**Background**

A maker of small six-axis robots needs a servo motor for one axis, made under contract for new arms and as a service spare. It is a 400 W, 58 mm frame AC servo motor with a holding brake, resolver and two flying leads. It sits under the arm's covers. Planned volume is 10,000 a year.

**Goals**

- 1.27 Nm continuous at 3,000 rpm, 3.8 Nm peak, 6,000 rpm maximum.
- With the supply off, the brake holds the full rated torque. It releases hot, at 24 V less 10%.
- The shaft end carries 245 N radially and 98 N axially. Bearings last 15,000 hours at that load and 3,000 rpm.
- Bearings, brake and resolver can be replaced without scrapping the winding.
- A 50 N pull on a lead must not reach the connections inside.

**Constraints**

- Arm: 54 H7 register with a lead-in of 0.5 mm at most; four M4 screws on a 63 mm circle.
- Driven part: 12 mm shaft, h6, ending 12 mm in front of the mounting face, with three M3 threads on a 7.5 mm circle.
- Gear oil stands against the front. The body meets IP65; the plugs stay dry under the covers.
- At most 125 mm behind the mounting face, 65 mm wide and 75 mm high over the cable exit. At most 1.8 kg with leads.
- Rated torque in 40 °C air, mounted on a 250 x 250 x 6 mm aluminium plate, within insulation class F (155 °C).
- Drive: 230 V, 9 A peak. Resolver supply: 7 V at 10 kHz.
- Leads run forward past the flange and reach at least 240 mm from the cable exit. Plugs: four-way and two-way at 4.2 mm pitch for power and brake, twelve-way at 2 mm pitch for feedback.
- Supplied with bagged fitting hardware.

## Design

**What fills 58 mm**

The flange fixes the cross-section, so torque has to come from length and a full winding. I start with a 32.5 mm stator bore and a 37.1 mm stack. At the middle of the air gap, 1.27 Nm is a shear of 1.27 / (2π × 0.01605² × 0.0371) = 21 kPa, which is reasonable for surface magnets without forced cooling.

I choose twelve teeth and ten poles, with one 50-turn coil on each tooth, because the end turns stay short. Each slot has about 45 mm² of room. Two coil sides of 0.6 mm enamelled wire take 2 × 50 × 0.6² = 36 mm² packed square, and the film liners over 6 mm² more. In a closed ring a winding nozzle would have to travel inside that slot, and nothing is left for it. So I stamp the laminations with a hinged yoke, open the stack flat for winding, roll it shut and weld one seam. Troughs of 0.25 mm PPSU film line the teeth, and PPS insulators cover their ends. An FR4 ring board joins the coils in star, and epoxy buries the end turns and joints.

The rotor has twenty neodymium magnets on a keyed laminated core, under a 0.15 mm glass band that leaves a 0.4 mm air gap. I estimate 0.46 Nm per ampere: 2.9 A for rated torque with drag, and about 3.9 Nm at 9 A after some saturation. A test bench must confirm both.

**Getting the rotor out again**

The front bearing is a 6002, 32 mm outside, so it passes through the 32.5 mm bore. A 6202 would carry more, but at 35 mm it would trap the rotor. The rear bearing is a 6200, held endwise with 0.05 mm of float. The front one slides in its pocket against a 60 N wave washer, so heat can lengthen the frame without loading the balls.

The bearing centres are 81 mm apart and the side load acts 17.8 mm ahead of the front one. That bearing carries 245 × 98.8 / 81 = 299 N. With a 5.6 kN rating, its fatigue life is (5600 / 299)³ million turns, about 36,000 hours at 3,000 rpm. The rear one carries 54 N radially and 158 N endwise, an equivalent load near 300 N; at 5.1 kN that is about 27,000 hours. Grease is the harder limit, since the bearings run at roughly 105 to 125 °C. I order them with C3 clearance, FKM seals and polyurea grease.

The shaft is 42CrMo4. Its weakest loaded section is the 11.6 mm grinding relief behind the stub: 245 N × 12.5 mm gives 20 MPa in bending.

**A brake inside the rear bracket**

The brake sits between stator and rear bearing, in a 49 mm chamber. Six springs give 6 × 21.9 = 131 N, pressing an armature against a friction disc and the disc against an end plate. With friction at 0.3 and springs 10% weak, two faces at a mean radius of 18.8 mm hold 2 × 0.3 × 118 × 0.0188 = 1.33 Nm. One face would hold half that, and doubling the springs to 262 N would leave the coil's estimated 270 N pull almost no margin even when cold.

The lift is only 0.1 mm, so ground spacers set it. A 0.05 mm brass foil keeps the armature from sticking to the pole. Hot and at 21.6 V I estimate a pull of 185 N over the widest new gap. That allows only about 0.05 mm of lining wear, so this is a holding brake and must not be used for routine stopping.

The disc floats on a toothed steel hub, with three small spring clips against rattle. The resolver goes behind the rear bearing, where its stator can turn 5 degrees either way to set the commutation zero.

**Four thin screws through the wall**

For the housing I compare a die-cast tube with an extrusion. At 2.2 degrees of draft, a 58 mm core leaves 2.2 mm a side to bore away. The extrusion has no draft, and its four screw ways come with the section. I take 6063-T6, faced, bored and painted black.

Flange and rear bracket have bearing pockets, ribs and posts, so at 10,000 a year they are die-cast in A380 and machined on their seats. The resolver cover is also cast, with only its holes drilled.

Four M2.5 x 60 screws clamp bracket, housing and flange. They thread into 5 mm lobes on the flange's spigot, since the housing has no room for larger ones. An M3 thread there would leave 1.0 mm of wall instead of 1.25. Over the 54.8 mm between head and thread, a 94 K rise stretches the aluminium (23.4 per million and K) about 36 µm more than austenitic screws (16.5), but 61 µm more than carbon steel (11.5). So they are A2-70, at 0.35 Nm: 0.35 / (0.2 × 0.0025) = 700 N each. After axial load and wave washer, friction holds (2800 − 158) × 0.15 × 0.0275 = 10.9 Nm against the 3.8 Nm peak. A carbon-steel, thicker or tighter screw would overload the lobes. Even with these, I expect the foot of a lobe to set slightly once under the tightest screw when hot. That stays open: peak torque needs (3.8 / (0.15 × 0.0275) + 158) / 4 = 270 N a screw, so the preload left after cooling must be measured. If it is too low, the flange needs a stronger alloy or a larger radius at that foot.

**Oil in front, wires on top**

An FKM lip seal runs on the hardened stub. A 50 x 1 O-ring seals the pilot, another the cover, and liquid sealant the housing joints.

The cores run over a flat on the brake, up through a window and out under a moulded PBT cap. An FKM grommet seals the leads, and a toothed bar behind it grips them. No core is spliced inside. The earth wire has its own screw and a slack loop, so a pull reaches it last.

**Putting it together**

The stator is wound, potted and shrunk into the housing. The brake is meshed with its hub in the open, before the rear bearing and bracket go on. The motor is then built upright on its flange: a fixture guides the rotor in while the stator's cores are drawn out through the window. Resolver, cover and outlet follow, then the lip seal over a sleeve, and the plugs last. A hot-surface label goes on the side, and a bag carries screws, washers, a pilot O-ring and a spare label.

For service, the cover comes off and the four tie screws free the rotor to the rear. The unspliced cores have a price: their contacts must first leave the plugs and the lead jackets come off.

**Check against the brief**

- Rated and peak torque, 6,000 rpm: to be tested. Cold back-EMF at top speed is estimated at 186 V, under the 230 V supply.
- Heat: to be tested. Losses of 56 + 8 + 6 + 4 = 74 W at an assumed 1 K/W put the frame at 114 °C; another 56 × 0.3 = 17 K puts the winding at 131 °C. A poorer plate uses up the margin quickly.
- Brake holding: not shown yet. I calculate 1.33 Nm at the low end of friction and springs. That is only 5% above the rated torque, so the lining's assumed friction of 0.3 must be confirmed hot, or a lining with more grip chosen. Hot release: to be tested.
- Shaft loads: met. Peak torque adds 12 MPa of shear to the 20 MPa in bending; with both tripled for the notch, about 90 MPa stands against a fatigue strength of at least 300 MPa. Bearing life: met for fatigue, at least 27,000 hours against 15,000; grease life to be worked out from its maker's data, then tested.
- Size: met, 109.5 mm behind the face, 58.1 mm wide over the label, and about 68 mm high over the arched leads (limits 125, 65 and 75).
- Mass: met by estimate. Stator 0.37, frame 0.26, rotor 0.36, brake 0.20 and the rest 0.14 make 1.33 kg; I budget 1.5 kg with leads, of the 1.8 allowed.
- Arm and shaft interfaces: met, with a 54 h7 pilot, four 4.5 mm holes on 63 mm, and a 12 h6 shaft that ends 12 mm out with three M3 on 7.5 mm. The terminal box stands behind the upper two M4 screws, so they need a short angled key. The three M3 screws need 3.8 / (3 × 0.15 × 0.00375) = 2.25 kN each to carry peak torque by friction alone, which class 12.9 allows.
- IP65, the oil seal and the 50 N lead pull: to be tested.
- Plugs and resolver supply: met, as bought: four and two ways at 4.2 mm, twelve at 2 mm, and 7 V at 10 kHz.
- Bagged hardware: not met. For the arm the bag has two M4 x 10, one M4 x 16 and one M4 x 25, and for the shaft's three threads only one M3. Before release it must be changed to hold four M4 x 10, which reach 10 − 3 = 7 mm into the arm, and three M3 of a length that suits the driven part.
- Lead reach: met, about 270 mm for power and 300 mm for feedback, where 240 is asked.
- Replaceable bearings, brake and resolver: met, with the lead work described above.
- 10,000 a year: the processes suit it; not costed.

design.py (build123d, millimetres) builds the pieces and their assembly, and ends with product, the parts list, where each made piece names the folder of its shop programs. Its other words: bodies: what moves as one, the first standing still; joins: how the copies of a body hold; joints: a tree, each at 0 in the pose drawn; after: joints that move first; flexible: thin and springy; stops: copies that meet at the end of a range; springs: their two ends; cables: drawn only; order: each copy with the way it comes from, and how far; show: about six seconds of the product at work; stands: false if it is held, hung or bolted down; mounted: what a wall, door or bench holds; beside: lies by the product; part_of: the larger machine; in_place: wound, tied or threaded where it sits; yearly: how many are made in a year; spec: the ratings, loads, sizes and flows of such a product; drives: what moves each axis; tools: tool points with their payload. Part 1 of 3:

FILE: design.py
"""AC servo motor for one robot axis: 58 mm frame, 400 W, holding brake, resolver and two flying leads.

Pieces of the motor are built about z, the shaft's axis, with +z to the rear and +y up.
A station (..._AT) is a distance behind the flange's mounting face.
"""

import math
from functools import cache

from build123d import *


FRAME = 58
AXIS_HEIGHT = FRAME / 2
CAST_STOCK = 0.4  # on the machined faces of the die castings
DRAFT_OUT, DRAFT_IN, DRAFT_PLASTIC, CAST_R = 1.2, 2.2, 1, 0.5
LEAD_IN = 0.4

# Front flange
PLATE_T, CORNER_CIRCLE = 3, 72
BOLT_CIRCLE, BOLT_HOLE = 63, 4.5  # ISO 273 clearance for M4
PILOT_D, PILOT_H = 54, 3  # h7 register in the arm
PILOT_GROOVE_W, PILOT_GROOVE_D = 1.3, 52.5  # squeezes the 50 x 1 O-ring by a quarter in the arm's bore, whose lead-in is 0.5 at most
COLLAR_D, COLLAR_H = 31.5, 5.5
MARK_ANGLE, MARK_W, MARK_R, MARK_DEPTH = 77, 1.5, 14.9, 0.7  # the small notch in the collar
SEAL_D, SEAL_W, SEAL_STOP_D = 28, 5, 24  # H8 seat of the lip seal
FRONT_BEARING = (15, 32, 9)  # 6002, which passes through the stator's bore
POCKET_PLAY = 0.01  # both bearing pockets are H7, and the outer rings slide in them
POCKET_FLOOR, FRONT_BEARING_AT = 0.3, 1.3  # the wave washer lies between them
FRONT_WEB, FLANGE_END, FRONT_POCKETS, FRONT_RIB_W = 2, 8.7, (18.6, 23.2), 3  # six ribs tie the bearing's boss to the spigot
LOBE_D, LOBE_BLEND, LOBE_PLAY, LOBE_RELIEF, SPIGOT_EDGE = 5, 3.1, 0.2, 0.3, 0.3  # four lobes on the spigot take the tie screws, and stand free in the housing's pockets
FOOT_R, LOBE_POCKET_EDGE = 0.5, 0.45  # the foot of lobes and spigot is rounded, and the housing's mouth is chamfered clear of it
DOWEL_D, DOWEL_L, DOWEL_XY, DOWEL_IN_FLANGE = 2, 6, (13.3, -26), 1.8  # clocks the flange

# Housing
HOUSING_L = 58
ROUND_D, FLAT_W, EDGE_R = 55.6, 34, 0.9
EXTRUDED_BORE, FRONT_BORE, STATOR_SHRINK = 51, 52, 0.06
TIE_X, TIE_Y, TIE_L = 25.5, 13.5, 60  # four M2.5 screws clamp the housing between bracket and flange
TIE_WAY_D = 3.1  # ISO 273 coarse, extruded
LABEL_SIDE, LABEL_R, LABEL_T, LABEL_AT, LABEL_DROP = 18, 1, 0.1, 34, 1.5

# Stator: 12 hinged teeth with one coil on each. The stack is opened out flat for winding, rolled shut, and laser-welded at its one seam.
SLOTS, SHEET_T, SHEETS = 12, 0.35, 106
STACK_AT, STACK_L = 14, SHEETS * SHEET_T
STATOR_D, STATOR_BORE = 53, 32.5
STATOR_KEY_W, STATOR_KEY_H, STATOR_KEY_PLAY = 3, 0.7, 0.3  # clocks the stack and takes its torque when the housing is hot
TOOTH_W, TIP_BACK, SLOT_MOUTH, SLOT_FLOOR, SLOT_R = 4, 17, 1.8, 23.55, 0.45  # tip and floor lean by the liner's draft
HINGE_HOLE, HINGE_WEB, SLIT_W, SEAM_ANGLE = 0.6, 0.55, 0.02, 285  # the yoke is sheared from each slot out to a hinge, or to the seam's weld groove; the shut cuts are drawn as hairlines
HINGE_ASIDE, SEAM_ASIDE = 6, 11  # degrees off the slot's middle: each cut steps aside to where the yoke is deep enough for its hole or groove
HINGE_SPAN = 3  # degrees: each hinge's hole runs on as a slot, so that the brittle web bends along a length
PEG_D, PEG_H, PEG_R = 1, 1, 24.9  # locates an end insulator on its tooth
INSULATOR_T, INSULATOR_H, INSULATOR_D, FENCE_T, FENCE_W = 0.8, 4.2, 51, 0.9, 9  # the rim, with its gate, keeps 0.5 off the housing
LINER_T, SEPARATOR_T, LINER_PLAY, LINER_TRIM = 0.25, 0.125, 0.02, 0.1  # a trough lines each side of a tooth, and a flat strip parts the two coils of a slot
COIL_BUILD = 3.3  # 50 turns of 0.53 wire (0.6 over grade 2 enamel) in nested layers of 10, 9, 10, 9, 8 and 4
PIN_D, PIN_R, PIN_ANGLE, PIN_PROUD = 0.53, 19.3, 7.5, 0.4  # the two ends of a coil's wire
BOARD_D, BOARD_BORE, BOARD_T = 51.2, 33.4, 1
PIN_HOLE, WIRE_HOLE, WIRE_PAD_R, PHASE_ANGLES = 0.75, 1, 24, (82, 92, 102)
SENSOR_D, SENSOR_L, SENSOR_R, SENSOR_ANGLE = 1.6, 4.6, 23.7, 75  # winding thermistor, between two end turns
RESIN_FRONT, RESIN_REAR, RESIN_PLAY = 0.4, 1.2, 0.04  # resin over the fences, and over the board and all its joints
STACK_END = STACK_AT + STACK_L
BOARD_AT = STACK_END + INSULATOR_H
RESIN_END = BOARD_AT + BOARD_T + RESIN_REAR

# Rotor: 10 poles of surface magnets on a laminated core, under a glass band
POLES, MAGNET_ROWS, MAGNET_T, MAGNET_ARC = 10, 2, 3.1, 33
AIR_GAP, BAND_T, MAGNET_BOND = 0.4, 0.15, 0.1  # glass beads in the adhesive keep its film
POLE_RIB_W, POLE_RIB_H, BOND = 0.55, 0.6, 0.05
DISC_D, DISC_T = 30, 2.5  # balance discs
DISC_PRESS, SLIP = 0.03, 0.05  # interference of brass on the shaft, and play for bonding
MAGNET_D, MAGNET_L = STATOR_BORE - 2 * (AIR_GAP + BAND_T), STACK_L / MAGNET_ROWS
CORE_D = MAGNET_D - 2 * (MAGNET_T + MAGNET_BOND)

# Shaft
STUB_D, STUB_L = 12, 12  # h6
END_HOLES, END_CIRCLE, END_THREAD, END_THREAD_L, END_MOUTH, STUB_CENTRE = 3, 7.5, 3, 4.5, 0.15, 2.2  # M3, for the pulley or the reducer's input
STUB_END, SHOULDER_D, CORE_SEAT_D, HUB_SEAT_D, NECK_D = 0.5, 19, 16, 13, 12.6
TAIL_D, TAIL_AT, TAIL_LEAD_IN, SHAFT_END = 9.5, 92.2, 0.8, 101.2
TAIL_SCREW, TAIL_SCREW_L, TAIL_THREAD_L, TAIL_WASHER = 4, 8, 7.3, (4.3, 12, 1.6)  # clamp resolver rotor, sleeve and bearing
JOURNAL_TIGHT = 0.005  # k5 in both bearings
RELIEF_W, RELIEF_DEPTH = 0.9, 0.2  # run-out for the grinding wheel
CORE_KEYWAY, HUB_KEYWAY, TAIL_KEYWAY = (3, 1.2), (3, 1.8), (2, 1)  # width and depth
KEY_H, KEY_L, KEY_AT = 3, 6, 60.6  # DIN 6885 A 3 x 3 x 6

# Rear bracket, from its joint face
BRACKET_AT = PLATE_T + HOUSING_L
BRACKET_L, LIP_T, BRACKET_ROUND_D, PAD_W = 21, 2.5, 56.8, 22.8
BOX_W, BOX_FOOT, BOX_STOCK = 50.6, 11, 0.8
NOTCH_X, NOTCH_FROM, NOTCH_TO, NOTCH_END, NOTCH_R = 22.8, 10.1, 24, 13.8, 3.2
HEAD_GROOVE_D = 5  # lets the tie screws and a straight driver in from the rear
REAR_SPIGOT_L, SPIGOT_PLAY = 2.5, 0.04  # the spigots of bracket and flange are h8, in H7 bores
CHAMBER_D, CHAMBER_L, CHAMBER_STOCK, REAR_WALL = 49, 20, 0.6, 3
CHAMBER_MOUTH_D, CHAMBER_MOUTH_L = 50, 1.3  # bored clear of the heads of the brake's end plate screws
COVER_SPIGOT_D = 50
REAR_BEARING = (10, 30, 9)  # 6200
REAR_BOSS_D, REAR_BOSS_END, REAR_STOP_D = 35.8, 31.8, 25
CHANNEL_W, CHANNEL_TOP, CHANNEL_END = 14, 27, 18.5  # wire way over the brake
WINDOW_W, WINDOW_FROM, WINDOW_TO, WINDOW_R, WINDOW_EDGE = 9.2, 7.5, 14.5, 2.6, 0.3
WIRE_PORT = (3.1, 7.8, 19.5, 24.9)  # one each side, for the resolver's wires and the earth wire: from x, to x, from height, to radius
BOX_POCKET = [(11.8, 26.3), (11.8, 23.8), (18.6, 19), (20.3, 19), (20.3, 26.3)]
POST_R, POST_W, POST_END, POST_ANGLES = 21, 6, 40.2, (90, 210, 330)  # three posts carry the resolver, which stands 0.3 above them
LUG_R, LUG_W, LUG_END, LUG_ANGLES = 22.2, 5.2, 29, (20, 160, 270)  # three lugs carry the cover, which fits one way only
EARTH_R, EARTH_ANGLE = 21.2, 137  # a fourth lug, left bare, takes the earth screw

# Brake: spring-applied, released by 24 V
BRAKE_D, BRAKE_BORE, BRAKE_CORE_L, BRAKE_SPIGOT_L = 48.6, 13.6, 13.8, 1.2
BEARING_FLOAT = 0.05  # the core seats on the chamber's floor, and its spigot stops short of the rear bearing
GROOVE_ID, GROOVE_OD, GROOVE_L = 27.2, 40.6, 10.9
BRAKE_SCREW_R, BRAKE_LEAD_Z, BRAKE_LEAD_HOLE, BUSH_BORE, WIRE_FLAT = 22.3, 6, 3, 2.3, 22.2  # all wires pass over the flat
SPRINGS, SPRING_R, SPRING_D, SPRING_WIRE, SPRING_FREE, SPRING_COILS = 6, 10.2, 4.4, 0.7, 17, 12  # 21.9 N each, preset and sorted to 5%
SPRING_POCKET_D, SPRING_POCKET_L = 4.6, 11.4
LIFT, SHIM_T, ARMATURE_T, LINING_T, END_PLATE_T = 0.1, 0.05, 2.4, 3, 2.4  # the ground spacers are picked to give the lift within 0.02
SHIM_FLAT = 21.4  # the foil's edge lies back between core and armature, out of the wires' reach
LINING_D, LINING_BORE, LINING_STEP, END_PLATE_BORE = 40.1, 35, 0.25, 28
SPACER_D, SPACER_BORE, SPACER_PLAY = 4, 2.6, 0.1
FORMER_T, FORMER_H, FORMER_D, BRAKE_COIL_D = 0.85, 10.6, 40.3, 39.9  # 860 turns of 0.2 wire (0.226 over the enamel) fill the former to 57% with copper
FORMER_R, FORMER_FLAT = 0.45, 19.75  # the flat sinks the gate
MODULE, TEETH, PRESSURE_ANGLE, SPLINE_PLAY, SPLINE_LEAD_IN = 1.25, 18, 20, 0.05, 0.3
HUB_AT, HUB_L, HUB_BOSS_D, HUB_BOSS_L = 56.3, 7.5, 19.2, 4.2
LEAVES, LEAF_T, LEAF_W, LEAF_R, LEAF_ANGLE = 3, 0.05, 1.2, 0.2, 9  # bowed clips keep the friction disc from rattling on the spline
LEAF_CROWN, LEAF_HOOK, LEAF_TOE, LEAF_PLAY = 0.8, 0.7, 10, 0.1
LEAF_SEAT, LEAF_SEAT_W = 0.22, 3  # each clip lies on a flat sunk into its flank, so the other teeth bear the brake's torque
BRAKE_SEAT_AT = BRACKET_AT + CHAMBER_L
POLE_FACE_AT = BRAKE_SEAT_AT - BRAKE_CORE_L
SHIM_AT = POLE_FACE_AT - SHIM_T
SPACER_L = LIFT + ARMATURE_T + LINING_T
REAR_BEARING_AT = BRAKE_SEAT_AT + BRAKE_SPIGOT_L + BEARING_FLOAT

# Resolver: variable reluctance, size 15, five lobes for the ten poles
RESOLVER_D, RESOLVER_BORE, RESOLVER_STACK, RESOLVER_AT = 37, 21, 5, 96.5
RESOLVER_SEAT_D = RESOLVER_D + SPIGOT_PLAY
RESOLVER_CAP_D, RESOLVER_CAP_H, RESOLVER_TEETH = 33, 3.3, 12
LOBES, LOBE_R, LOBE_RISE = POLES // 2, 9.4, 0.7
TERMINAL, TERMINAL_R, TERMINAL_ANGLE = (8, 4, 2.4), 13.6, 70
CLAMP_ID, CLAMP_OD, CLAMP_T, CLAMP_EAR_D = 33.6, 38, 1.5, 5.9  # the ears keep 0.3 off the cover's wall
CLAMP_KEY_W, CLAMP_KEY_R, CLAMP_KEY_ANGLE = 3, 15.6, 270  # the ring turns the resolver's stator by this key
CLAMP_SLOT = 3.7  # 5 degrees each way, 25 electrical, to set the commutation zero
SLEEVE_D = 13.5
SLEEVE_AT = REAR_BEARING_AT + REAR_BEARING[2]

# Resolver cover, from its rim
COVER_AT = BRACKET_AT + BRACKET_L
COVER_L, COVER_ROUND_D, COVER_FLATS, COVER_FLAT_W, COVER_TAPER = 27.5, 55.6, 56.4, 19.8, 1.5
LID_W, LID_T = 47.4, 1.5  # a thin lid stands up from the rim and closes the back of the terminal box
COVER_WALL, COVER_BORE, COVER_DRAFT, WELL_DRAFT = 1.5, 50.2, 2, 4.5  # the end wall stands clear of the resolver's terminal block
RING_BORE, RING_CORD, GLAND_D, GLAND_L = 50, 1, 52.7, 0.75  # the rim seats on the bracket and squeezes an O-ring by a quarter
PILLAR_GAP = 0.2  # the screws' pillars stop short of the lugs
COVER_BOSS_D, COVER_WELL_D, COVER_WELL_L, WELL_FLOOR = 4.8, 5.2, 4.3, 1.5  # the wells' floors stand 0.7 clear of the clamp ring, so the rim alone bears
SEAL_WASHER, LOCK_WASHER = (2.6, 5, 0.5), (2.7, 5.5, 0.4)  # under the cover screws and the earth screw

# Outlet, from the middle of its front edge on the terminal box: y to the rear, z up
OUTLET_W, OUTLET_L, OUTLET_H, OUTLET_REAR_R = 22.8, 16.2, 7.2, 3
OUTLET_SCREW_X, OUTLET_SCREW_Y, OUTLET_SLOT_W, OUTLET_SEAT = 8.8, 8.8, 6, 4.2
OUTLET_WALL, OUTLET_ROOF, OUTLET_SEAL_T, OUTLET_SEAL_FITTED = 1.1, 0.9, 0.9, 0.7
MOUTH_DRAFT = 4  # the mould shuts on the sides of the leads' mouth
LEAD_D, LEAD_PITCH, LEAD_HEIGHT, SHRINK_SLEEVE_D, SHRINK_CUFF_D = 5, 5.6, 3.2, 6.4, 7.6
GROMMET_W, GROMMET_FROM, GROMMET_TO, GROMMET_H, GROMMET_HOLE = 21, 1.2, 3.8, 6.5, 4.8  # the grommet fills the cap from wall to wall
OUTLET_STOP_D = 4.6  # two collars stop the cap on the box and set the squeeze of seal and leads
GRIP_TO, GRIP_R, GRIP_TOOTH_W, GRIP_SQUEEZE, GRIP_BITE, JACKET_END = 6.2, 2.6, 0.7, 0.6, 0.4, 6.9  # a toothed bar behind the grommet clamps both leads on the box

# Plugs: width, length, height, pitch, columns, rows, and their places on the floor
FEEDBACK_PLUG, FEEDBACK_PLUG_AT, FEEDBACK_PLUG_TURN = (6.4, 9, 13, 2, 2, 6), (213, -2.8), -3
POWER_PLUG, POWER_PLUG_AT, POWER_PLUG_TURN = (9.6, 19.6, 9.6, 4.2, 2, 2), (148.5, -11.5), 28
BRAKE_PLUG = (9.6, 19.6, 5.4, 4.2, 2, 1)

# Screws: pitch, head diameter, head height, key
CAP_SCREWS = {2.5: (0.45, 4.5, 2.5, 2), 3: (0.5, 5.5, 3, 2.5), 4: (0.7, 7, 4, 3), 5: (0.8, 8.5, 5, 4), 6: (1, 10, 6, 5)}
BUTTON_HEADS = {2.5: (4.7, 1.4, 1.5), 4: (7.6, 2.2, 2.5)}
SMALL, SMALL_CLEAR, TIE, TIE_CLEAR = 2.5, 2.8, 2.5, 2.9

BAG_FILM, BAG_FROM, BAG_STEP, BAG_ACROSS = 0.1, 40, 10, (36, 39, 68, 110, 118)  # across: near edge, near shoulder, crown, far shoulder, far edge
BAG_HEIGHTS = [(1, 2, 1), (2, 2, 2), (2, 3, 2), (2, 4, 2), (3, 6, 3), (5, 9, 4), (8, 14, 6), (11, 19, 8), (13, 20, 11), (13, 18, 11), (12, 16, 10), (11, 13, 8), (1, 2, 1)]  # of shoulders and crown, from the mouth on
STRAP, STRAP_HEAD, STRAP_TIP = (140, 2.5, 1), (4.6, 4.6, 3.6), 12  # length, width and height of a stock cable tie, drawn straight and without its teeth
KIT_WASHER = (6.4, 12, 1.6)

# Cores in ETFE: AWG 28, 26 and 22
THIN, BRAKE_WIRE, PHASE_WIRE = 0.9, 1, 1.3


def polar(r, angle):
    return r * math.cos(math.radians(angle)), r * math.sin(math.radians(angle))


def slope(angle):
    return math.tan(math.radians(angle))


def tap_drill(d):
    return d - CAP_SCREWS[d][0]


def outline(points, plane=Plane.XY):
    """A polygon. A third number breaks that corner: a chamfer, or a radius if it is negative."""
    with BuildSketch(plane) as sketch:
        Polygon(*[p[:2] for p in points], align=None)
        for x, y, size in (p for p in points if len(p) > 2):
            corner = sketch.vertices().sort_by_distance((x, y, 0))[0]
            chamfer(corner, size) if size > 0 else fillet(corner, -size)
    return sketch.sketch


def half_section(points):
    """Half of a turned piece's section, from (radius, z) corners."""
    return outline(points, Plane.XZ)


def tube_section(bore, outside, length, edge):
    return [(bore / 2, 0, edge), (outside / 2, 0, edge), (outside / 2, length, edge), (bore / 2, length, edge)]


def drilled(d, depth, thread=0, thread_depth=0, mouth=0, flat=False):
    """A blind hole down from z = 0, with the drill's point unless it is flat, its thread at the major diameter and a countersunk mouth."""
    r = (thread or d) / 2
    wall = [(r + mouth, 0), (r, -mouth)] if mouth else [(r, 0)]
    if thread:
        wall += [(r, -thread_depth), (d / 2, -thread_depth)]
    with BuildPart() as hole:
        revolve(half_section([(0, 0), *wall, (d / 2, -depth), (0, -depth - (0 if flat else d / 2 / slope(59)))]), Axis.Z)
    return hole.part


def tap_lead(d, flat=False):
    """How much deeper than its thread a hole is drilled; over a thin floor, a flat drill and a bottoming tap need less."""
    return (1.6 if flat else 3) * CAP_SCREWS[d][0]


def tapped(d, thread_depth, mouth=0, flat=False):
    return drilled(tap_drill(d), thread_depth + tap_lead(d, flat), d, thread_depth, mouth, flat)


def round_the_axis(r, angles):
    return [Rot(0, 0, angle) * Pos(r, 0, 0) for angle in angles]


UPRIGHT = (Align.CENTER, Align.CENTER, Align.MIN)
HANGING = (Align.CENTER, Align.CENTER, Align.MAX)
TIE_PLACES = [(sx * TIE_X, sy * TIE_Y) for sx in (1, -1) for sy in (1, -1)]
TIE_R, TIE_ANGLE = math.hypot(TIE_X, TIE_Y), math.degrees(math.atan2(TIE_Y, TIE_X))
TIE_ANGLES = [TIE_ANGLE, 180 - TIE_ANGLE, 180 + TIE_ANGLE, -TIE_ANGLE]
TIE_THREAD_L, POST_THREAD_L, LUG_THREAD_L, OUTLET_THREAD_L = 6, 5.5, 6, 4.5


def turned_by(point, angle):
    x, y = polar(1, angle)
    return (point[0] * x - point[1] * y, point[0] * y + point[1] * x, *point[2:])


# ---------------------------------------------------------------- Front flange

def flange_front():
    """The turned front of the flange, from the seal's stop out to the corners."""
    seal_floor = SEAL_W - COLLAR_H
    return [(SEAL_STOP_D / 2, seal_floor), (SEAL_D / 2, seal_floor), (SEAL_D / 2, -COLLAR_H, 0.3), (COLLAR_D / 2, -COLLAR_H, 0.2),
            (COLLAR_D / 2, -PILOT_H, -0.8), (PILOT_D / 2, -PILOT_H, LEAD_IN), (PILOT_D / 2, 0), (CORNER_CIRCLE / 2 + 1, 0)]


def flange_bore():
    """From the rear face in: the bearing's pocket and the seal's stop."""
    pocket = (FRONT_BEARING[1] + POCKET_PLAY) / 2
    return [(pocket, FLANGE_END, LEAD_IN), (pocket, POCKET_FLOOR), (SEAL_STOP_D / 2, POCKET_FLOOR)]


SPIGOT = (FRONT_BORE - SPIGOT_PLAY, LOBE_D)


def lobed_corners(ring_d, lobe_d, more=0.0):
    """Counterclockwise round a ring with a lobe at each tie screw: where each arc ends, and its radius, which is negative on the hollow blends."""
    to_ring, to_lobe = ring_d / 2 + LOBE_BLEND, lobe_d / 2 + LOBE_BLEND
    along = (TIE_R ** 2 + to_ring ** 2 - to_lobe ** 2) / (2 * TIE_R)
    centre, blend = Vector(along, math.sqrt(to_ring ** 2 - along ** 2)), LOBE_BLEND - more
    foot, neck = (centre + (toward - centre).normalized() * blend for toward in (Vector(), Vector(TIE_R, 0)))
    lobe = [(foot.X, -foot.Y, ring_d / 2 + more), (neck.X, -neck.Y, -blend), (TIE_R + lobe_d / 2 + more, 0, lobe_d / 2 + more), (neck.X, neck.Y, lobe_d / 2 + more), (foot.X, foot.Y, -blend)]
    return [turned_by(corner, angle) for angle in TIE_ANGLES for corner in lobe]


def lobed_outline(ring_d, lobe_d, more=0.0):
    corners = lobed_corners(ring_d, lobe_d, more)
    with BuildSketch() as section:
        with BuildLine():
            for (*start, _), (*end, radius) in zip(corners[-1:] + corners, corners):
                RadiusArc(tuple(start), tuple(end), -radius)
        make_face()
    return section.sketch


@cache
def flange_casting():
    s = CAST_STOCK
    seal, pocket, ring = SEAL_D / 2 - s, FRONT_BEARING[1] / 2 - s, FRONT_POCKETS[1] + 1
    nose, face, back, end = -COLLAR_H - s, -PILOT_H - s, PLATE_T + s, FLANGE_END + s
    with BuildPart() as casting:
        with BuildSketch(Plane.XY.offset(back)):
            Rectangle(FRAME, FRAME)
            Circle(CORNER_CIRCLE / 2, mode=Mode.INTERSECT)
        extrude(amount=-PLATE_T - 2 * s, taper=2.5)
        extrude(Pos(0, 0, back) * lobed_outline(*SPIGOT, s + 0.1), end - back, dir=(0, 0, 1), taper=2)
        Cylinder(ring, 3 * FLANGE_END, mode=Mode.SUBTRACT)
        revolve(half_section([
            (SEAL_STOP_D / 2 - s, SEAL_W + nose), (seal - 0.4, SEAL_W + nose, -0.8), (seal, nose), (COLLAR_D / 2 + s, nose), (COLLAR_D / 2 + s + 0.2, face, -0.8),
            (PILOT_D / 2 + s, face), (PILOT_D / 2 + s + 0.2, -s), (ring + 1, -s), (ring + 1, end),
            (pocket + 0.1, end), (pocket - 0.4, POCKET_FLOOR + s, -0.8), (SEAL_STOP_D / 2 - s + 0.1, POCKET_FLOOR + s)]), Axis.Z)
        with BuildSketch(Plane.XY.offset(end)) as pockets:
            Circle(FRONT_POCKETS[1])
            Circle(FRONT_POCKETS[0], mode=Mode.SUBTRACT)
            for angle in (TIE_ANGLE, 90, -TIE_ANGLE):
                Rectangle(FRAME, FRONT_RIB_W, rotation=angle, mode=Mode.SUBTRACT)
            fillet(pockets.vertices(), 1.4)
        extrude(amount=FRONT_WEB - end, taper=4, mode=Mode.SUBTRACT)
        fillet([e for e in casting.edges() if abs((e @ 0.5).Z - FRONT_WEB) < 0.01], CAST_R)
    return casting.part


def make_front_flange():
    with BuildPart() as flange:
        add(flange_casting())
        revolve(half_section([*flange_front(), (CORNER_CIRCLE / 2 + 1, FLANGE_END), *flange_bore()]), Axis.Z, mode=Mode.INTERSECT)
        with BuildSketch(Plane.XY.offset(PLATE_T)):
            Circle(CORNER_CIRCLE)
            add(lobed_outline(*SPIGOT), mode=Mode.SUBTRACT)
        extrude(amount=FLANGE_END, mode=Mode.SUBTRACT)
        joint_face = flange.faces().filter_by(Plane.XY).sort_by_distance((*DOWEL_XY, PLATE_T))[0]
        fillet(joint_face.inner_wires()[0].edges(), FOOT_R)
        chamfer(flange.faces().filter_by(Plane.XY).sort_by(Axis.Z)[-1].outer_wire().edges(), SPIGOT_EDGE)
        with BuildSketch():
            Circle(PILOT_D / 2 + 1)
            Circle(PILOT_GROOVE_D / 2, mode=Mode.SUBTRACT)
        extrude(amount=-PILOT_GROOVE_W, mode=Mode.SUBTRACT)
        with Locations(Plane.XY.rotated((180, 0, 0))), PolarLocations(BOLT_CIRCLE / 2, 4, 45):
            add(drilled(BOLT_HOLE, 2 * PLATE_T, mouth=0.25), mode=Mode.SUBTRACT)
        with Locations((*DOWEL_XY, PLATE_T)):
            add(drilled(DOWEL_D + SLIP, DOWEL_IN_FLANGE + 0.2, mouth=0.3, flat=True), mode=Mode.SUBTRACT)
        with Locations((0, 0, FLANGE_END)), Locations(*TIE_PLACES):
            add(tapped(TIE, TIE_THREAD_L, flat=True), mode=Mode.SUBTRACT)
        with BuildSketch(Plane.XY.offset(-COLLAR_H)):
            with PolarLocations(MARK_R + MARK_W, 1, MARK_ANGLE):
                SlotOverall(2 * MARK_W, MARK_W)
        extrude(amount=MARK_DEPTH, mode=Mode.SUBTRACT)
    return flange.part


# ---------------------------------------------------------------- Housing

def cross_outline(round_d, across, flat_w, box_w=0, box_top=0, edge=EDGE_R):
    """The frame's section: a round with four flats, and the terminal box on top if it has a width."""
    with BuildSketch() as section:
        Circle(round_d / 2)
        Rectangle(across, across, mode=Mode.INTERSECT)
        Rectangle(across, flat_w)
        Rectangle(flat_w, across)
        if box_w:
            with Locations((0, BOX_FOOT)):
                Rectangle(box_w, box_top - BOX_FOOT, align=(Align.CENTER, Align.MIN))
        fillet([v for v in section.vertices() if math.hypot(v.X, v.Y) > round_d / 2 + 0.5 and max(abs(v.X), abs(v.Y)) > across / 2 - 0.01], edge)
    return section.sketch


@cache
def housing_outline():
    with BuildSketch() as section:
        add(cross_outline(ROUND_D, FRAME, FLAT_W))
        fillet([v for v in section.vertices() if math.hypot(v.X, v.Y) < ROUND_D / 2 + 0.01], EDGE_R)
    return section.sketch


@cache
def housing_section():
    """The extrusion, with the groove for the stator's key and a way for each tie screw."""
    with BuildSketch() as section:
        add(housing_outline())
        Circle(EXTRUDED_BORE / 2, mode=Mode.SUBTRACT)
        RectangleRounded(STATOR_KEY_W + STATOR_KEY_PLAY, STATOR_D / 2 + STATOR_KEY_H + 0.2, CAST_R, align=(Align.CENTER, Align.MIN), mode=Mode.SUBTRACT)
        with Locations(*TIE_PLACES):
            Circle(TIE_WAY_D / 2, mode=Mode.SUBTRACT)
    return section.sketch


LOBE_POCKET, LOBE_POCKET_L = (FRONT_BORE, LOBE_D + LOBE_PLAY), FLANGE_END - PLATE_T + LOBE_RELIEF


def housing_bore():
    """From the rear face in: the seat of bracket and stack, and the seat of the front resin and the flange's spigot."""
    step = STACK_AT - PLATE_T
    return [(STATOR_D / 2 + LEAD_IN, HOUSING_L), (STATOR_D / 2, HOUSING_L - LEAD_IN), (STATOR_D / 2, step), (FRONT_BORE / 2, step), (FRONT_BORE / 2, FOOT_R), (FRONT_BORE / 2 + FOOT_R, 0)]


def make_housing():
    with BuildPart() as housing:
        extrude(housing_section(), HOUSING_L)
        extrude(lobed_outline(*LOBE_POCKET), LOBE_POCKET_L, dir=(0, 0, 1), mode=Mode.SUBTRACT)
        extrude(lobed_outline(*LOBE_POCKET, LOBE_POCKET_EDGE), LOBE_POCKET_EDGE, dir=(0, 0, 1), taper=45, mode=Mode.SUBTRACT)
        revolve(half_section([(0, 0), (0, HOUSING_L), *housing_bore()]), Axis.Z, mode=Mode.SUBTRACT)
        with Locations(Location((*DOWEL_XY, 0), (180, 0, 0))):
            add(drilled(DOWEL_D, DOWEL_L), mode=Mode.SUBTRACT)
    return housing.part


def make_warning_label(side=LABEL_SIDE):
    """The hot-surface label, without its print."""
    with BuildPart() as label:
        extrude(outline([(*polar(side / math.sqrt(3), a), -LABEL_R) for a in (90, 210, 330)]), LABEL_T)
    return label.part


# ---------------------------------------------------------------- Rear bracket

@cache
def screw_notch():
    """The room for the heads of the two tie screws on the +x side, which a slide forms."""
    reach, lean = FRAME / 2 + 6, slope(4)
    with BuildPart() as notch:
        for side in (1, -1):
            rise = lean * (reach - NOTCH_X)
            corners = [(NOTCH_X, NOTCH_FROM, -NOTCH_R), (reach, NOTCH_FROM - rise / 2), (reach, NOTCH_TO + rise), (NOTCH_X, NOTCH_TO, -0.8)]
            extrude(outline([(x, side * y, *r) for x, y, *r in corners], Plane.XY.offset(LIP_T)), NOTCH_END - LIP_T + rise, dir=(0, 0, 1))
        split(bisect_by=Plane((NOTCH_X, 0, NOTCH_END), z_dir=(-lean, 0, 1)), keep=Keep.BOTTOM)
        fillet([e for e in notch.edges() if (e @ 0.5).X < reach - 0.1 and (e @ 0.5).Z > NOTCH_END - 0.1], CAST_R)
    return notch.part


@cache
def bracket_core():
    """The brake's chamber and the wire channel over it, as cast."""
    s, start = CAST_STOCK, -REAR_SPIGOT_L - CAST_STOCK
    floor, pocket, pocket_end = CHAMBER_D / 2 - CHAMBER_STOCK, REAR_BEARING[1] / 2 - s, REAR_BEARING_AT + REAR_BEARING[2] - BRACKET_AT - s
    with BuildPart() as core:
        revolve(half_section([(0, start), (floor + slope(DRAFT_IN) * (CHAMBER_L - s - start), start), (floor, CHAMBER_L - s, -0.8), (pocket + 0.1, CHAMBER_L - s),
                              (pocket - 0.45, pocket_end, -0.8), (REAR_STOP_D / 2, pocket_end), (REAR_STOP_D / 2 - 0.15, REAR_BOSS_END), (0, REAR_BOSS_END)]), Axis.Z)
        half = CHANNEL_W / 2
        way = outline([(-half, 18), (half, 18), (half, CHANNEL_TOP, -1.2), (-half, CHANNEL_TOP, -1.2)], Plane.XY.offset(start))
        extrude(way, CHANNEL_END - start, taper=DRAFT_IN)
    return core.part


@cache
def bracket_casting():
    s, wall_end = CAST_STOCK, CHAMBER_L + REAR_WALL
    with BuildPart() as casting:
        extrude(Pos(0, 0, -s) * cross_outline(BRACKET_ROUND_D, FRAME, PAD_W, BOX_W, FRAME / 2 + BOX_STOCK), BRACKET_L + s, taper=DRAFT_OUT)
        extrude(Pos(0, 0, -s) * cross_outline(ROUND_D, FRAME, FLAT_W), LIP_T + s, taper=DRAFT_OUT)
        spigot, boss = STATOR_D / 2 + s, REAR_BOSS_D / 2
        revolve(half_section([(0, -REAR_SPIGOT_L - s), (spigot - 0.1, -REAR_SPIGOT_L - s), (spigot + 0.05, -s), (spigot - 2, -s), (spigot - 2, BRACKET_L), (COVER_SPIGOT_D / 2, BRACKET_L),
                              (COVER_SPIGOT_D / 2 - 0.15, wall_end, 0.3), (boss, wall_end, -0.6), (boss - 0.3, REAR_BOSS_END), (0, REAR_BOSS_END)]), Axis.Z)
        for r, width, end, angles in ((POST_R, POST_W, POST_END + s, POST_ANGLES), (LUG_R, LUG_W, LUG_END, LUG_ANGLES), (EARTH_R, LUG_W, LUG_END, [EARTH_ANGLE])):
            inner = boss - 1.4 + width / 2 if end > REAR_BOSS_END else boss
            with BuildSketch(Plane.XY.offset(wall_end)):
                with Locations(*round_the_axis((r + inner) / 2, angles)):
                    SlotCenterToCenter(r - inner, width)
            extrude(amount=end - wall_end, taper=1.5 if end > REAR_BOSS_END else 2)
        add(bracket_core(), mode=Mode.SUBTRACT)
        for side in (1, -1):
            add(screw_notch().rotate(Axis.Z, 90 - 90 * side), mode=Mode.SUBTRACT)
            pocket = outline([(side * x, y, -0.9) for x, y in BOX_POCKET], Plane.XY.offset(BRACKET_L))
            extrude(pocket, LIP_T - BRACKET_L, taper=DRAFT_IN, mode=Mode.SUBTRACT)
        with Locations(*[(x, y, BRACKET_L) for x, y in TIE_PLACES]):
            groove = BRACKET_L - NOTCH_END + 0.7
            Cone(HEAD_GROOVE_D / 2, HEAD_GROOVE_D / 2 + groove * slope(DRAFT_OUT), groove, align=HANGING, mode=Mode.SUBTRACT)
        # Each wire port notches the cover's spigot, and goes on through the wall inside the O-ring's land
        x0, x1, low, high = WIRE_PORT
        for start, stop, reach, more in ((wall_end, BRACKET_L, COVER_SPIGOT_D / 2 + 1, 0.16), (BRACKET_L, CHANNEL_END, high, 0)):
            with BuildSketch(Plane.XY.offset(start)):
                Circle(reach)
                with Locations((0, low - more)):
                    Rectangle(2 * (x1 + more), high, align=(Align.CENTER, Align.MIN), mode=Mode.INTERSECT)
                    Rectangle(2 * (x0 - more), high, align=(Align.CENTER, Align.MIN), mode=Mode.SUBTRACT)
            extrude(amount=stop - start, taper=3, mode=Mode.SUBTRACT)
    return casting.part


def bracket_spigot():
    r = (STATOR_D - SPIGOT_PLAY) / 2
    return [(CHAMBER_D / 2 - 1, -REAR_SPIGOT_L), (r, -REAR_SPIGOT_L, LEAD_IN), (r, 0), (FRAME * 0.7, 0)]


def bracket_bore():
    pocket, stop = (REAR_BEARING[1] + POCKET_PLAY) / 2, REAR_BEARING_AT + REAR_BEARING[2] - BRACKET_AT
    mouth, step = CHAMBER_MOUTH_D / 2, CHAMBER_MOUTH_L - REAR_SPIGOT_L
    return [(mouth, -REAR_SPIGOT_L), (mouth, step), (CHAMBER_D / 2, step + mouth - CHAMBER_D / 2),
            (CHAMBER_D / 2, CHAMBER_L, -CAST_R), (pocket, CHAMBER_L, 0.3), (pocket, stop), (REAR_STOP_D / 2 - 1, stop)]


def make_rear_bracket():
    top, below = Plane((0, FRAME / 2, 0), x_dir=(1, 0, 0), z_dir=(0, 1, 0)), -REAR_SPIGOT_L - 1
    with BuildPart() as bracket:
        add(bracket_casting())
        revolve(half_section([(0, below), (0, -REAR_SPIGOT_L), *bracket_spigot(), (FRAME * 0.7, below)]), Axis.Z, mode=Mode.SUBTRACT)
        revolve(half_section([(0, -REAR_SPIGOT_L), *bracket_bore(), (0, bracket_bore()[-1][1])]), Axis.Z, mode=Mode.SUBTRACT)
        split(bisect_by=top, keep=Keep.BOTTOM)
        split(bisect_by=Plane.XY.offset(POST_END), keep=Keep.BOTTOM)
        seat = RESOLVER_AT - BRACKET_AT
        revolve(half_section([(0, seat), (RESOLVER_SEAT_D / 2, seat), (RESOLVER_SEAT_D / 2, POST_END - 0.3), (RESOLVER_SEAT_D / 2 + 0.3, POST_END), (0, POST_END)]), Axis.Z, mode=Mode.SUBTRACT)
        with Locations(*TIE_PLACES):
            Cylinder(TIE_CLEAR / 2, LIP_T, align=UPRIGHT, mode=Mode.SUBTRACT)
        with Locations((0, 0, CHAMBER_L)), PolarLocations(BRAKE_SCREW_R, 3):
            Cylinder(SMALL_CLEAR / 2, REAR_WALL, align=UPRIGHT, mode=Mode.SUBTRACT)
        with Locations((0, 0, POST_END)), Locations(*round_the_axis(POST_R, POST_ANGLES)):
            add(tapped(SMALL, POST_THREAD_L), mode=Mode.SUBTRACT)
        with Locations((0, 0, LUG_END)), Locations(*round_the_axis(LUG_R, LUG_ANGLES), *round_the_axis(EARTH_R, [EARTH_ANGLE])):
            add(tapped(SMALL, LUG_THREAD_L), mode=Mode.SUBTRACT)
        with BuildSketch(top):
            with Locations((0, -(WINDOW_FROM + WINDOW_TO) / 2)):
                RectangleRounded(WINDOW_W, WINDOW_TO - WINDOW_FROM, WINDOW_R)
        extrude(amount=WIRE_FLAT - FRAME / 2, mode=Mode.SUBTRACT)
        chamfer(bracket.edges(Select.LAST).group_by(Axis.Y)[-1], WINDOW_EDGE)
        with Locations(top), Locations(*[(x, -y) for x, y in OUTLET_SCREWS]):
            add(tapped(SMALL, OUTLET_THREAD_L, flat=True), mode=Mode.SUBTRACT)
    return bracket.part


# ---------------------------------------------------------------- Resolver cover

COVER_LAND = LUG_END + BRACKET_AT - COVER_AT + PILLAR_GAP


@cache
def cover_room():
    """The hollow of the cover, between three screw pillars that stand over the bracket's lugs, and the O-ring's gland."""
    inside, lean, boss_end = COVER_L - COVER_WALL, slope(COVER_DRAFT), COVER_L - COVER_WELL_L - WELL_FLOOR
    with BuildPart() as room:
        revolve(half_section([(0, 0), (COVER_BORE / 2, 0), (COVER_BORE / 2 - inside * lean, inside, -1), (0, inside)]), Axis.Z)
        with BuildSketch(Plane.XY.offset(inside)):
            with Locations(*round_the_axis(LUG_R + COVER_BOSS_D / 2, LUG_ANGLES)):
                SlotCenterToCenter(COVER_BOSS_D, COVER_BOSS_D + 2 * lean * (inside - COVER_LAND))
        extrude(amount=COVER_LAND - inside, taper=COVER_DRAFT, mode=Mode.SUBTRACT)
        with BuildSketch(Plane.XY.offset(inside)):
            with Locations(*round_the_axis(LUG_R + COVER_BOSS_D / 2, LUG_ANGLES)):
                SlotCenterToCenter(COVER_BOSS_D, COVER_WELL_D + 3.6)
        extrude(amount=boss_end - inside, taper=WELL_DRAFT, mode=Mode.SUBTRACT)
        fillet([e for e in room.edges() if (e @ 0.5).Z > COVER_LAND - 0.1], CAST_R)
        Cone(GLAND_D / 2 + GLAND_L * slope(WELL_DRAFT), GLAND_D / 2, GLAND_L, align=UPRIGHT)
    return room.part


@cache
def cover_casting():
    with BuildPart() as casting:
        extrude(cross_outline(COVER_ROUND_D, COVER_FLATS, COVER_FLAT_W, edge=1.1), COVER_L, taper=COVER_TAPER)
        fillet(casting.edges().group_by(Axis.Z)[-1], 0.8)
        extrude(outline([(-LID_W / 2, BOX_FOOT), (LID_W / 2, BOX_FOOT), (LID_W / 2, FRAME / 2, -EDGE_R), (-LID_W / 2, FRAME / 2, -EDGE_R)]), LID_T, taper=COVER_TAPER)
        add(cover_room(), mode=Mode.SUBTRACT)
        with Locations((0, 0, COVER_L)), Locations(*round_the_axis(LUG_R, LUG_ANGLES)):
            Cone(COVER_WELL_D / 2, COVER_WELL_D / 2 + COVER_WELL_L * slope(WELL_DRAFT), COVER_WELL_L, align=HANGING, mode=Mode.SUBTRACT)
    return casting.part


def make_resolver_cover():
    with BuildPart() as cover:
        add(cover_casting())
        with Locations((0, 0, COVER_LAND)), Locations(*round_the_axis(LUG_R, LUG_ANGLES)):
            Cylinder(SMALL_CLEAR / 2, COVER_L, align=UPRIGHT, mode=Mode.SUBTRACT)
    return cover.part


# ---------------------------------------------------------------- Outlet

OUTLET_SCREWS = [(side * OUTLET_SCREW_X, OUTLET_SCREW_Y) for side in (1, -1)]


def outlet_outline(inset=0.0):
    half, front, rear = OUTLET_W / 2 - inset, max(0.8 - inset, 0.3), OUTLET_REAR_R - inset
    return [(-half, inset, -front), (half, inset, -front), (half, OUTLET_L - inset, -rear), (-half, OUTLET_L - inset, -rear)]


@cache
def lead_grip():
    """The bar across the cap: a saddle for each lead, with a tooth at each end."""
    start, crown = GROMMET_TO + 0.1, LEAD_HEIGHT + LEAD_D / 2 - GRIP_SQUEEZE
    with BuildPart() as bar:
        with BuildSketch(Plane.XY.offset(OUTLET_H)):
            with Locations((0, start - 0.1)):
                Rectangle(OUTLET_W, GRIP_TO - start + 0.1, align=(Align.CENTER, Align.MIN))
        extrude(amount=LEAD_HEIGHT - OUTLET_H, taper=DRAFT_PLASTIC)
        for top, front, rear in ((crown - GRIP_BITE, 0, OUTLET_L), (crown, start + GRIP_TOOTH_W, GRIP_TO - GRIP_TOOTH_W)):
            with BuildSketch(Plane.XZ.offset(-front)):
                with Locations((LEAD_PITCH / 2, top - GRIP_R), (-LEAD_PITCH / 2, top - GRIP_R)):
                    Circle(GRIP_R)
            extrude(amount=front - rear, mode=Mode.SUBTRACT)
    return bar.part


def outlet_mouth():
    half, top = (LEAD_PITCH + LEAD_D) / 2, LEAD_HEIGHT + LEAD_D / 2 + 0.1
    foot = half + (top - OUTLET_SEAL_FITTED) * slope(MOUTH_DRAFT)
    return outline([(-foot, OUTLET_SEAL_FITTED), (foot, OUTLET_SEAL_FITTED), (half, top, -LEAD_D / 2), (-half, top, -LEAD_D / 2)], Plane.XZ)


@cache
def outlet_room():
    """The hollow of the cap, with the arched mouth through which both leads leave."""
    with BuildPart() as room:
        with BuildSketch(Plane.XY.offset(OUTLET_SEAL_FITTED)):
            add(outline(outlet_outline(OUTLET_WALL)))
            for x, y in OUTLET_SCREWS:
                with Locations((x * 1.5, y)):
                    SlotCenterToCenter(abs(x), OUTLET_SLOT_W + 1.8, mode=Mode.SUBTRACT)
        extrude(amount=OUTLET_H - OUTLET_ROOF - OUTLET_SEAL_FITTED, taper=DRAFT_PLASTIC)
        add(lead_grip(), mode=Mode.SUBTRACT)
        extrude(outlet_mouth(), OUTLET_WALL + 0.5, dir=(0, 1, 0))
    return room.part

def make_outlet_cap():
    with BuildPart() as cap:
        extrude(outline(outlet_outline(), Plane.XY.offset(OUTLET_SEAL_FITTED)), OUTLET_H - OUTLET_SEAL_FITTED, taper=DRAFT_PLASTIC)
        fillet(cap.edges().group_by(Axis.Z)[-1], 0.4)
        add(outlet_room(), mode=Mode.SUBTRACT)
        with BuildSketch(Plane.XY.offset(OUTLET_H)):
            with Locations(*[(x * 1.5, y) for x, y in OUTLET_SCREWS]):
                SlotCenterToCenter(OUTLET_SCREW_X, OUTLET_SLOT_W)
        extrude(amount=OUTLET_SEAT - OUTLET_H, taper=DRAFT_PLASTIC, mode=Mode.SUBTRACT)
        with Locations(*OUTLET_SCREWS):
            Cylinder(OUTLET_STOP_D / 2, OUTLET_SEAL_FITTED, align=UPRIGHT)
            Cylinder(SMALL_CLEAR / 2, OUTLET_SEAT, align=UPRIGHT, mode=Mode.SUBTRACT)
    return cap.part


def make_outlet_seal():
    """Gasket and grommet in one: the cap squeezes it onto both leads, and both screws stay outside it."""
    with BuildPart() as seal:
        with BuildSketch():
            add(outline(outlet_outline()))
            with Locations((0, JACKET_END)):
                RectangleRounded(WINDOW_W + 0.4, OUTLET_L - OUTLET_WALL - JACKET_END, 0.8, align=(Align.CENTER, Align.MIN), mode=Mode.SUBTRACT)
            with Locations(*[(x * 1.5, y) for x, y in OUTLET_SCREWS]):
                SlotCenterToCenter(OUTLET_SCREW_X, OUTLET_STOP_D + 0.4, mode=Mode.SUBTRACT)
        extrude(amount=OUTLET_SEAL_T)
        with Locations((0, (GROMMET_FROM + GROMMET_TO) / 2)):
            Box(GROMMET_W, GROMMET_TO - GROMMET_FROM, GROMMET_H, align=UPRIGHT)
        with BuildSketch(Plane.XZ):
            with Locations((LEAD_PITCH / 2, LEAD_HEIGHT), (-LEAD_PITCH / 2, LEAD_HEIGHT)):
                Circle(GROMMET_HOLE / 2)
        extrude(amount=-GROMMET_TO, mode=Mode.SUBTRACT)
    return seal.part


# ---------------------------------------------------------------- Stator

HALF_SLOT = 180 / SLOTS
TOOTH_ANGLES = [k * 360 / SLOTS for k in range(SLOTS)]
SLOT_ANGLES = [a + HALF_SLOT for a in TOOTH_ANGLES]
SLOT_APEX = (SLOT_FLOOR - slope(DRAFT_PLASTIC) * TOOTH_W / 2) / (polar(1, HALF_SLOT)[0] - slope(DRAFT_PLASTIC) * polar(1, HALF_SLOT)[1])
HINGE_R, HINGE_ANGLES = STATOR_D / 2 - HINGE_WEB - HINGE_HOLE / 2, [a for a in SLOT_ANGLES if a != SEAM_ANGLE]
HINGE_SLOTS = [(polar(HINGE_R, a + HINGE_ASIDE), polar(HINGE_R, a + HINGE_ASIDE + HINGE_SPAN)) for a in HINGE_ANGLES]
YOKE_CUTS = [(HINGE_ANGLES, HINGE_ASIDE), ([SEAM_ANGLE], SEAM_ASIDE)]
COIL_FROM, COIL_TO, LINER_L = TIP_BACK + LINER_T, SLOT_FLOOR - LINER_T, STACK_L + 2 * INSULATOR_T
PEG_HOLE, SENSOR_HOLE = PEG_D + 2 * SLIP, SENSOR_D + 2 * SLIP


def beside_slot(x, clear):
    """Across a tooth that lies along +x: the point at x that keeps clear of the next slot's middle."""
    return x, (x - clear / polar(1, HALF_SLOT)[1]) * slope(HALF_SLOT)


def up_the_slot(x, way, clear):
    """From x on the flank, along the back of the tip (way -1) or the floor (way 1), to the point that keeps clear of the slot's middle."""
    return beside_slot(x + way * (beside_slot(x, clear)[1] - TOOTH_W / 2) * slope(DRAFT_PLASTIC), clear)


def slot_outline():
    """The slot that lies along +x; each half of its floor is all but square to its tooth, so that the layers of wire lie evenly."""
    tip = up_the_slot(TIP_BACK, -1, SLOT_MOUTH / 2)
    side = [(STATOR_BORE / 2 - 1, -SLOT_MOUTH / 2), *[turned_by(p, -HALF_SLOT) for p in (tip, (TIP_BACK, TOOTH_W / 2, -SLOT_R), (SLOT_FLOOR, TOOTH_W / 2, -SLOT_R))]]
    return [*side, (SLOT_APEX, 0), *[(x, -y, *r) for x, y, *r in reversed(side)]]


@cache
def slotted_ring(outside):
    with BuildSketch() as ring:
        Circle(outside / 2)
        Circle(STATOR_BORE / 2, mode=Mode.SUBTRACT)
        with PolarLocations(0, SLOTS, HALF_SLOT):
            add(outline(slot_outline()), mode=Mode.SUBTRACT)
    return ring.sketch


def cut_step(aside):
    """The cut of the slot along +x: where it turns aside, and how far it runs into its hole."""
    x, y = polar(HINGE_R, aside)
    return x - HINGE_HOLE / 3, y - HINGE_HOLE / 4


def stator_blank():
    with BuildSketch() as blank:
        Circle((STATOR_D + STATOR_SHRINK) / 2)
        with Locations((0, STATOR_D / 2)):
            RectangleRounded(STATOR_KEY_W, 2 * STATOR_KEY_H, CAST_R)
    return blank.sketch


def make_stator_lamination():
    with BuildPart() as lamination:
        with BuildSketch():
            add(stator_blank())
            add(slotted_ring(FRAME), mode=Mode.INTERSECT)
            with PolarLocations(PEG_R, SLOTS):
                Circle(PEG_HOLE / 2, mode=Mode.SUBTRACT)
            for near, far in HINGE_SLOTS:
                SlotCenterPoint((Vector(near) + Vector(far)) / 2, far, HINGE_HOLE, mode=Mode.SUBTRACT)
            for angles, aside in YOKE_CUTS:
                step, across = cut_step(aside)
                with Locations(*round_the_axis(step, angles)):
                    Rectangle(step - SLOT_FLOOR, SLIT_W, align=(Align.MAX, Align.CENTER), mode=Mode.SUBTRACT)
                    with Locations((0, across)):
                        Rectangle(SLIT_W, across + SLIT_W / 2, align=(Align.CENTER, Align.MAX), mode=Mode.SUBTRACT)
            with PolarLocations(HINGE_R, 1, SEAM_ANGLE + SEAM_ASIDE):
                Circle(HINGE_HOLE / 2, mode=Mode.SUBTRACT)
                Rectangle(2 * HINGE_HOLE + HINGE_WEB, HINGE_HOLE, align=(Align.MIN, Align.CENTER), mode=Mode.SUBTRACT)
        extrude(amount=SHEET_T)
    return lamination.part


@cache
def make_end_insulator():
    """Covers one end of the tooth along +x; its fences keep the end turns off the rotor and the housing, and carry the board."""
    apex, corner = beside_slot(0, 0.1), beside_slot(STATOR_D, 0.1)
    with BuildPart() as insulator:
        with BuildSketch():
            add(slotted_ring(INSULATOR_D))
            Polygon((-apex[1] / slope(HALF_SLOT), 0), (corner[0], -corner[1]), corner, align=None, mode=Mode.INTERSECT)
        extrude(amount=INSULATOR_T)
        with BuildSketch(Plane.XY.offset(INSULATOR_T)):
            with Locations((STATOR_BORE / 2 + 0.03, 0)):
                Rectangle(COIL_FROM - STATOR_BORE / 2 - 0.03, TOOTH_W - 0.4, align=(Align.MIN, Align.CENTER))
            with Locations((SLOT_FLOOR + 0.1, 0)):
                Rectangle(FENCE_T, FENCE_W, align=(Align.MIN, Align.CENTER))
        extrude(amount=INSULATOR_H - INSULATOR_T, taper=DRAFT_PLASTIC / 2)
        with Locations((PEG_R, 0, 0)):
            Cone(PEG_D / 2 - 0.1, PEG_D / 2, PEG_H, align=HANGING)
    return insulator.part


SLOT_MIDDLE = SEPARATOR_T / 2 + LINER_PLAY


def liner_corners(inset=0.0):
    """Round the +y side of a coil: back of the tooth's tip, flank and slot floor."""
    near, far, flank, radius = TIP_BACK + inset, SLOT_FLOOR - inset, TOOTH_W / 2 + inset, inset - SLOT_R
    return [up_the_slot(near, -1, SLOT_MIDDLE), (near, flank, radius), (far, flank, radius), up_the_slot(far, 1, SLOT_MIDDLE)]


def liner_section():
    return outline(liner_corners() + liner_corners(LINER_T)[::-1])


def make_slot_liner():
    """A trough of film, formed hot in one stroke, that shuts a coil's side off from tip, flank and yoke. Its edges are trimmed a little short."""
    with BuildPart() as liner:
        extrude(liner_section(), LINER_L / 2 - LINER_TRIM, both=True)
        split(bisect_by=Plane.XZ.offset(LINER_TRIM - liner_corners(LINER_T)[-1][1]), keep=Keep.TOP)
    return liner.part


SEPARATOR_FROM, SEPARATOR_TO = 17.5, 24.3


def make_phase_separator():
    """Stands in the middle of a slot, between its two coils: x is the radius, and y runs along the stack."""
    with BuildPart() as separator:
        with BuildSketch():
            with Locations((SEPARATOR_FROM, 0)):
                RectangleRounded(SEPARATOR_TO - SEPARATOR_FROM, LINER_L, CAST_R, align=(Align.MIN, Align.CENTER))
        extrude(amount=SEPARATOR_T / 2, both=True)
    return separator.part


@cache
def make_stator_coil():
    """The coil of the tooth along +x, from the stack's front face, with both ends of its wire standing to the rear."""
    clear, full = SEPARATOR_T / 2, TOOTH_W / 2 + LINER_T + COIL_BUILD
    knee = (full - beside_slot(0, clear)[1]) / slope(HALF_SLOT)
    with BuildPart() as coil:
        for x, half in (beside_slot(COIL_FROM, clear), (knee, full), (COIL_TO, full)):
            with BuildSketch(Plane((x, 0, STACK_L / 2), x_dir=(0, 1, 0), z_dir=(1, 0, 0))):
                RectangleRounded(2 * half, LINER_L + 2 * COIL_BUILD, COIL_BUILD)
        loft(ruled=True)
        with Locations((COIL_FROM, 0, STACK_L / 2)):
            Box(2 * COIL_TO, TOOTH_W + 2 * LINER_T, LINER_L, mode=Mode.SUBTRACT)
        for side in (Location(), FORWARD):
            extrude(Pos(0, 0, STACK_L / 2) * side * liner_section(), LINER_L / 2, both=True, mode=Mode.SUBTRACT)
        with Locations(*[(*polar(PIN_R, a), STACK_L + INSULATOR_T + 0.5) for a in (PIN_ANGLE, -PIN_ANGLE)]):
            Cylinder(PIN_D / 2, INSULATOR_H + BOARD_T + PIN_PROUD - INSULATOR_T - 0.5, align=UPRIGHT)
    return coil.part


def make_connection_board():
    with BuildPart() as board:
        with BuildSketch():
            Circle(BOARD_D / 2)
            Circle(BOARD_BORE / 2, mode=Mode.SUBTRACT)
            with Locations(*[polar(PIN_R, a + b) for a in TOOTH_ANGLES for b in (PIN_ANGLE, -PIN_ANGLE)]):
                Circle(PIN_HOLE / 2, mode=Mode.SUBTRACT)
            with Locations(*[polar(WIRE_PAD_R, a) for a in PHASE_ANGLES]):
                Circle(WIRE_HOLE / 2, mode=Mode.SUBTRACT)
            with Locations(polar(SENSOR_R, SENSOR_ANGLE)):
                Circle(SENSOR_HOLE / 2, mode=Mode.SUBTRACT)
        extrude(amount=BOARD_T)
    return board.part


def make_stator_potting():
    """The resin, from the stack's front face: it buries end turns, board and joints, shuts the slot mouths, and fills the housing's two seats."""
    bore, front, rear = STATOR_BORE / 2 + 0.1, -INSULATOR_H - RESIN_FRONT, RESIN_END - STACK_AT
    with BuildPart() as potting:
        for d, inner, outer in ((FRONT_BORE, -INSULATOR_T, front), (STATOR_D, STACK_L + INSULATOR_T, rear)):
            revolve(half_section([(bore, inner), ((d - RESIN_PLAY) / 2, inner), ((d - RESIN_PLAY) / 2, outer, LEAD_IN), (bore, outer)]), Axis.Z)
        with Locations((0, 0, -INSULATOR_T)), PolarLocations(bore + 0.05, SLOTS, HALF_SLOT):
            Box(slot_outline()[1][0] - bore - 0.1, SLOT_MOUTH - BOND, LINER_L, align=(Align.MIN, Align.CENTER, Align.MIN))
        with PolarLocations(0, SLOTS):
            add(make_stator_coil(), mode=Mode.SUBTRACT)
        with Locations(FORWARD, (0, 0, STACK_L)), PolarLocations(0, SLOTS):
            add(make_end_insulator(), mode=Mode.SUBTRACT)
        with BuildSketch(Plane.XY.offset(BOARD_AT - STACK_AT)):
            Circle(BOARD_D / 2)
            Circle(BOARD_BORE / 2, mode=Mode.SUBTRACT)
        extrude(amount=BOARD_T, mode=Mode.SUBTRACT)
        with Locations(*[(*polar(WIRE_PAD_R, a), rear) for a in PHASE_ANGLES]):
            Cylinder(PHASE_WIRE / 2, RESIN_REAR, align=HANGING, mode=Mode.SUBTRACT)
        with Locations((*polar(SENSOR_R, SENSOR_ANGLE), rear)):
            Cylinder(SENSOR_D / 2, SENSOR_L, align=HANGING, mode=Mode.SUBTRACT)
    return potting.part


def make_thermistor():
    with BuildPart() as sensor:
        Cylinder(SENSOR_D / 2, SENSOR_L, align=HANGING)
    return sensor.part


# ---------------------------------------------------------------- Rotor

SHOULDER_AT, CORE_SEAT_AT, NECK_AT = FRONT_BEARING_AT + FRONT_BEARING[2], STACK_AT - DISC_T, HUB_AT + HUB_L + 1
# Ground seats: diameter, from, to, and the end at which the wheel runs out
SHAFT_SEATS = [(STUB_D, -STUB_L, STUB_END, 1), (FRONT_BEARING[0] + JOURNAL_TIGHT, STUB_END, SHOULDER_AT, 1), (CORE_SEAT_D, CORE_SEAT_AT, HUB_AT, -1),
               (HUB_SEAT_D, HUB_AT, NECK_AT, -1), (REAR_BEARING[0] + JOURNAL_TIGHT, REAR_BEARING_AT, TAIL_AT, -1), (TAIL_D, TAIL_AT, SHAFT_END, -1)]
# Keyways on +y: width, height of the floor, and the stations of the cutter's two ends
SHAFT_KEYWAYS = [(CORE_KEYWAY[0], CORE_SEAT_D / 2 - CORE_KEYWAY[1], STACK_AT - 0.3, HUB_AT + 0.5),
                 (HUB_KEYWAY[0], HUB_SEAT_D / 2 - HUB_KEYWAY[1], KEY_AT - (KEY_L - HUB_KEYWAY[0]) / 2, KEY_AT + (KEY_L - HUB_KEYWAY[0]) / 2),
                 (TAIL_KEYWAY[0], TAIL_D / 2 - TAIL_KEYWAY[1], RESOLVER_AT - 0.3, SHAFT_END)]
CENTRE_HOLE, CENTRE_HOLE_L, TAIL_CENTRE = 1.6, 4, 5  # 60 degree centres for grinding
SEAL_TRACK = (0.3 - COLLAR_H, SEAL_W - COLLAR_H)  # hardened under the lips


def shaft_profile(stock=0.0):
    """The shaft's outline from the stub to the tail, with grinding stock on its seats."""
    stub, front, core, hub, rear, tail = (d / 2 + stock for d, *_ in SHAFT_SEATS)
    edge, neck = 0.3 + stock, NECK_D / 2
    return [(0, -STUB_L), (stub, -STUB_L, edge + 0.1), (stub, STUB_END), (front, STUB_END, edge), (front, SHOULDER_AT), (SHOULDER_D / 2, SHOULDER_AT), (SHOULDER_D / 2, CORE_SEAT_AT),
            (core, CORE_SEAT_AT), (core, HUB_AT, edge), (hub, HUB_AT), (hub, NECK_AT - 3 * (hub - neck)), (neck, NECK_AT), (neck, REAR_BEARING_AT), (rear, REAR_BEARING_AT),
            (rear, TAIL_AT - TAIL_LEAD_IN), (tail, TAIL_AT), (tail, SHAFT_END, edge), (0, SHAFT_END)]


def shaft_reliefs():
    """Diameter and front edge of the relief at each ground shoulder."""
    return [(d - 2 * RELIEF_DEPTH, end - RELIEF_W if way > 0 else start) for d, start, end, way in SHAFT_SEATS[:-1]]
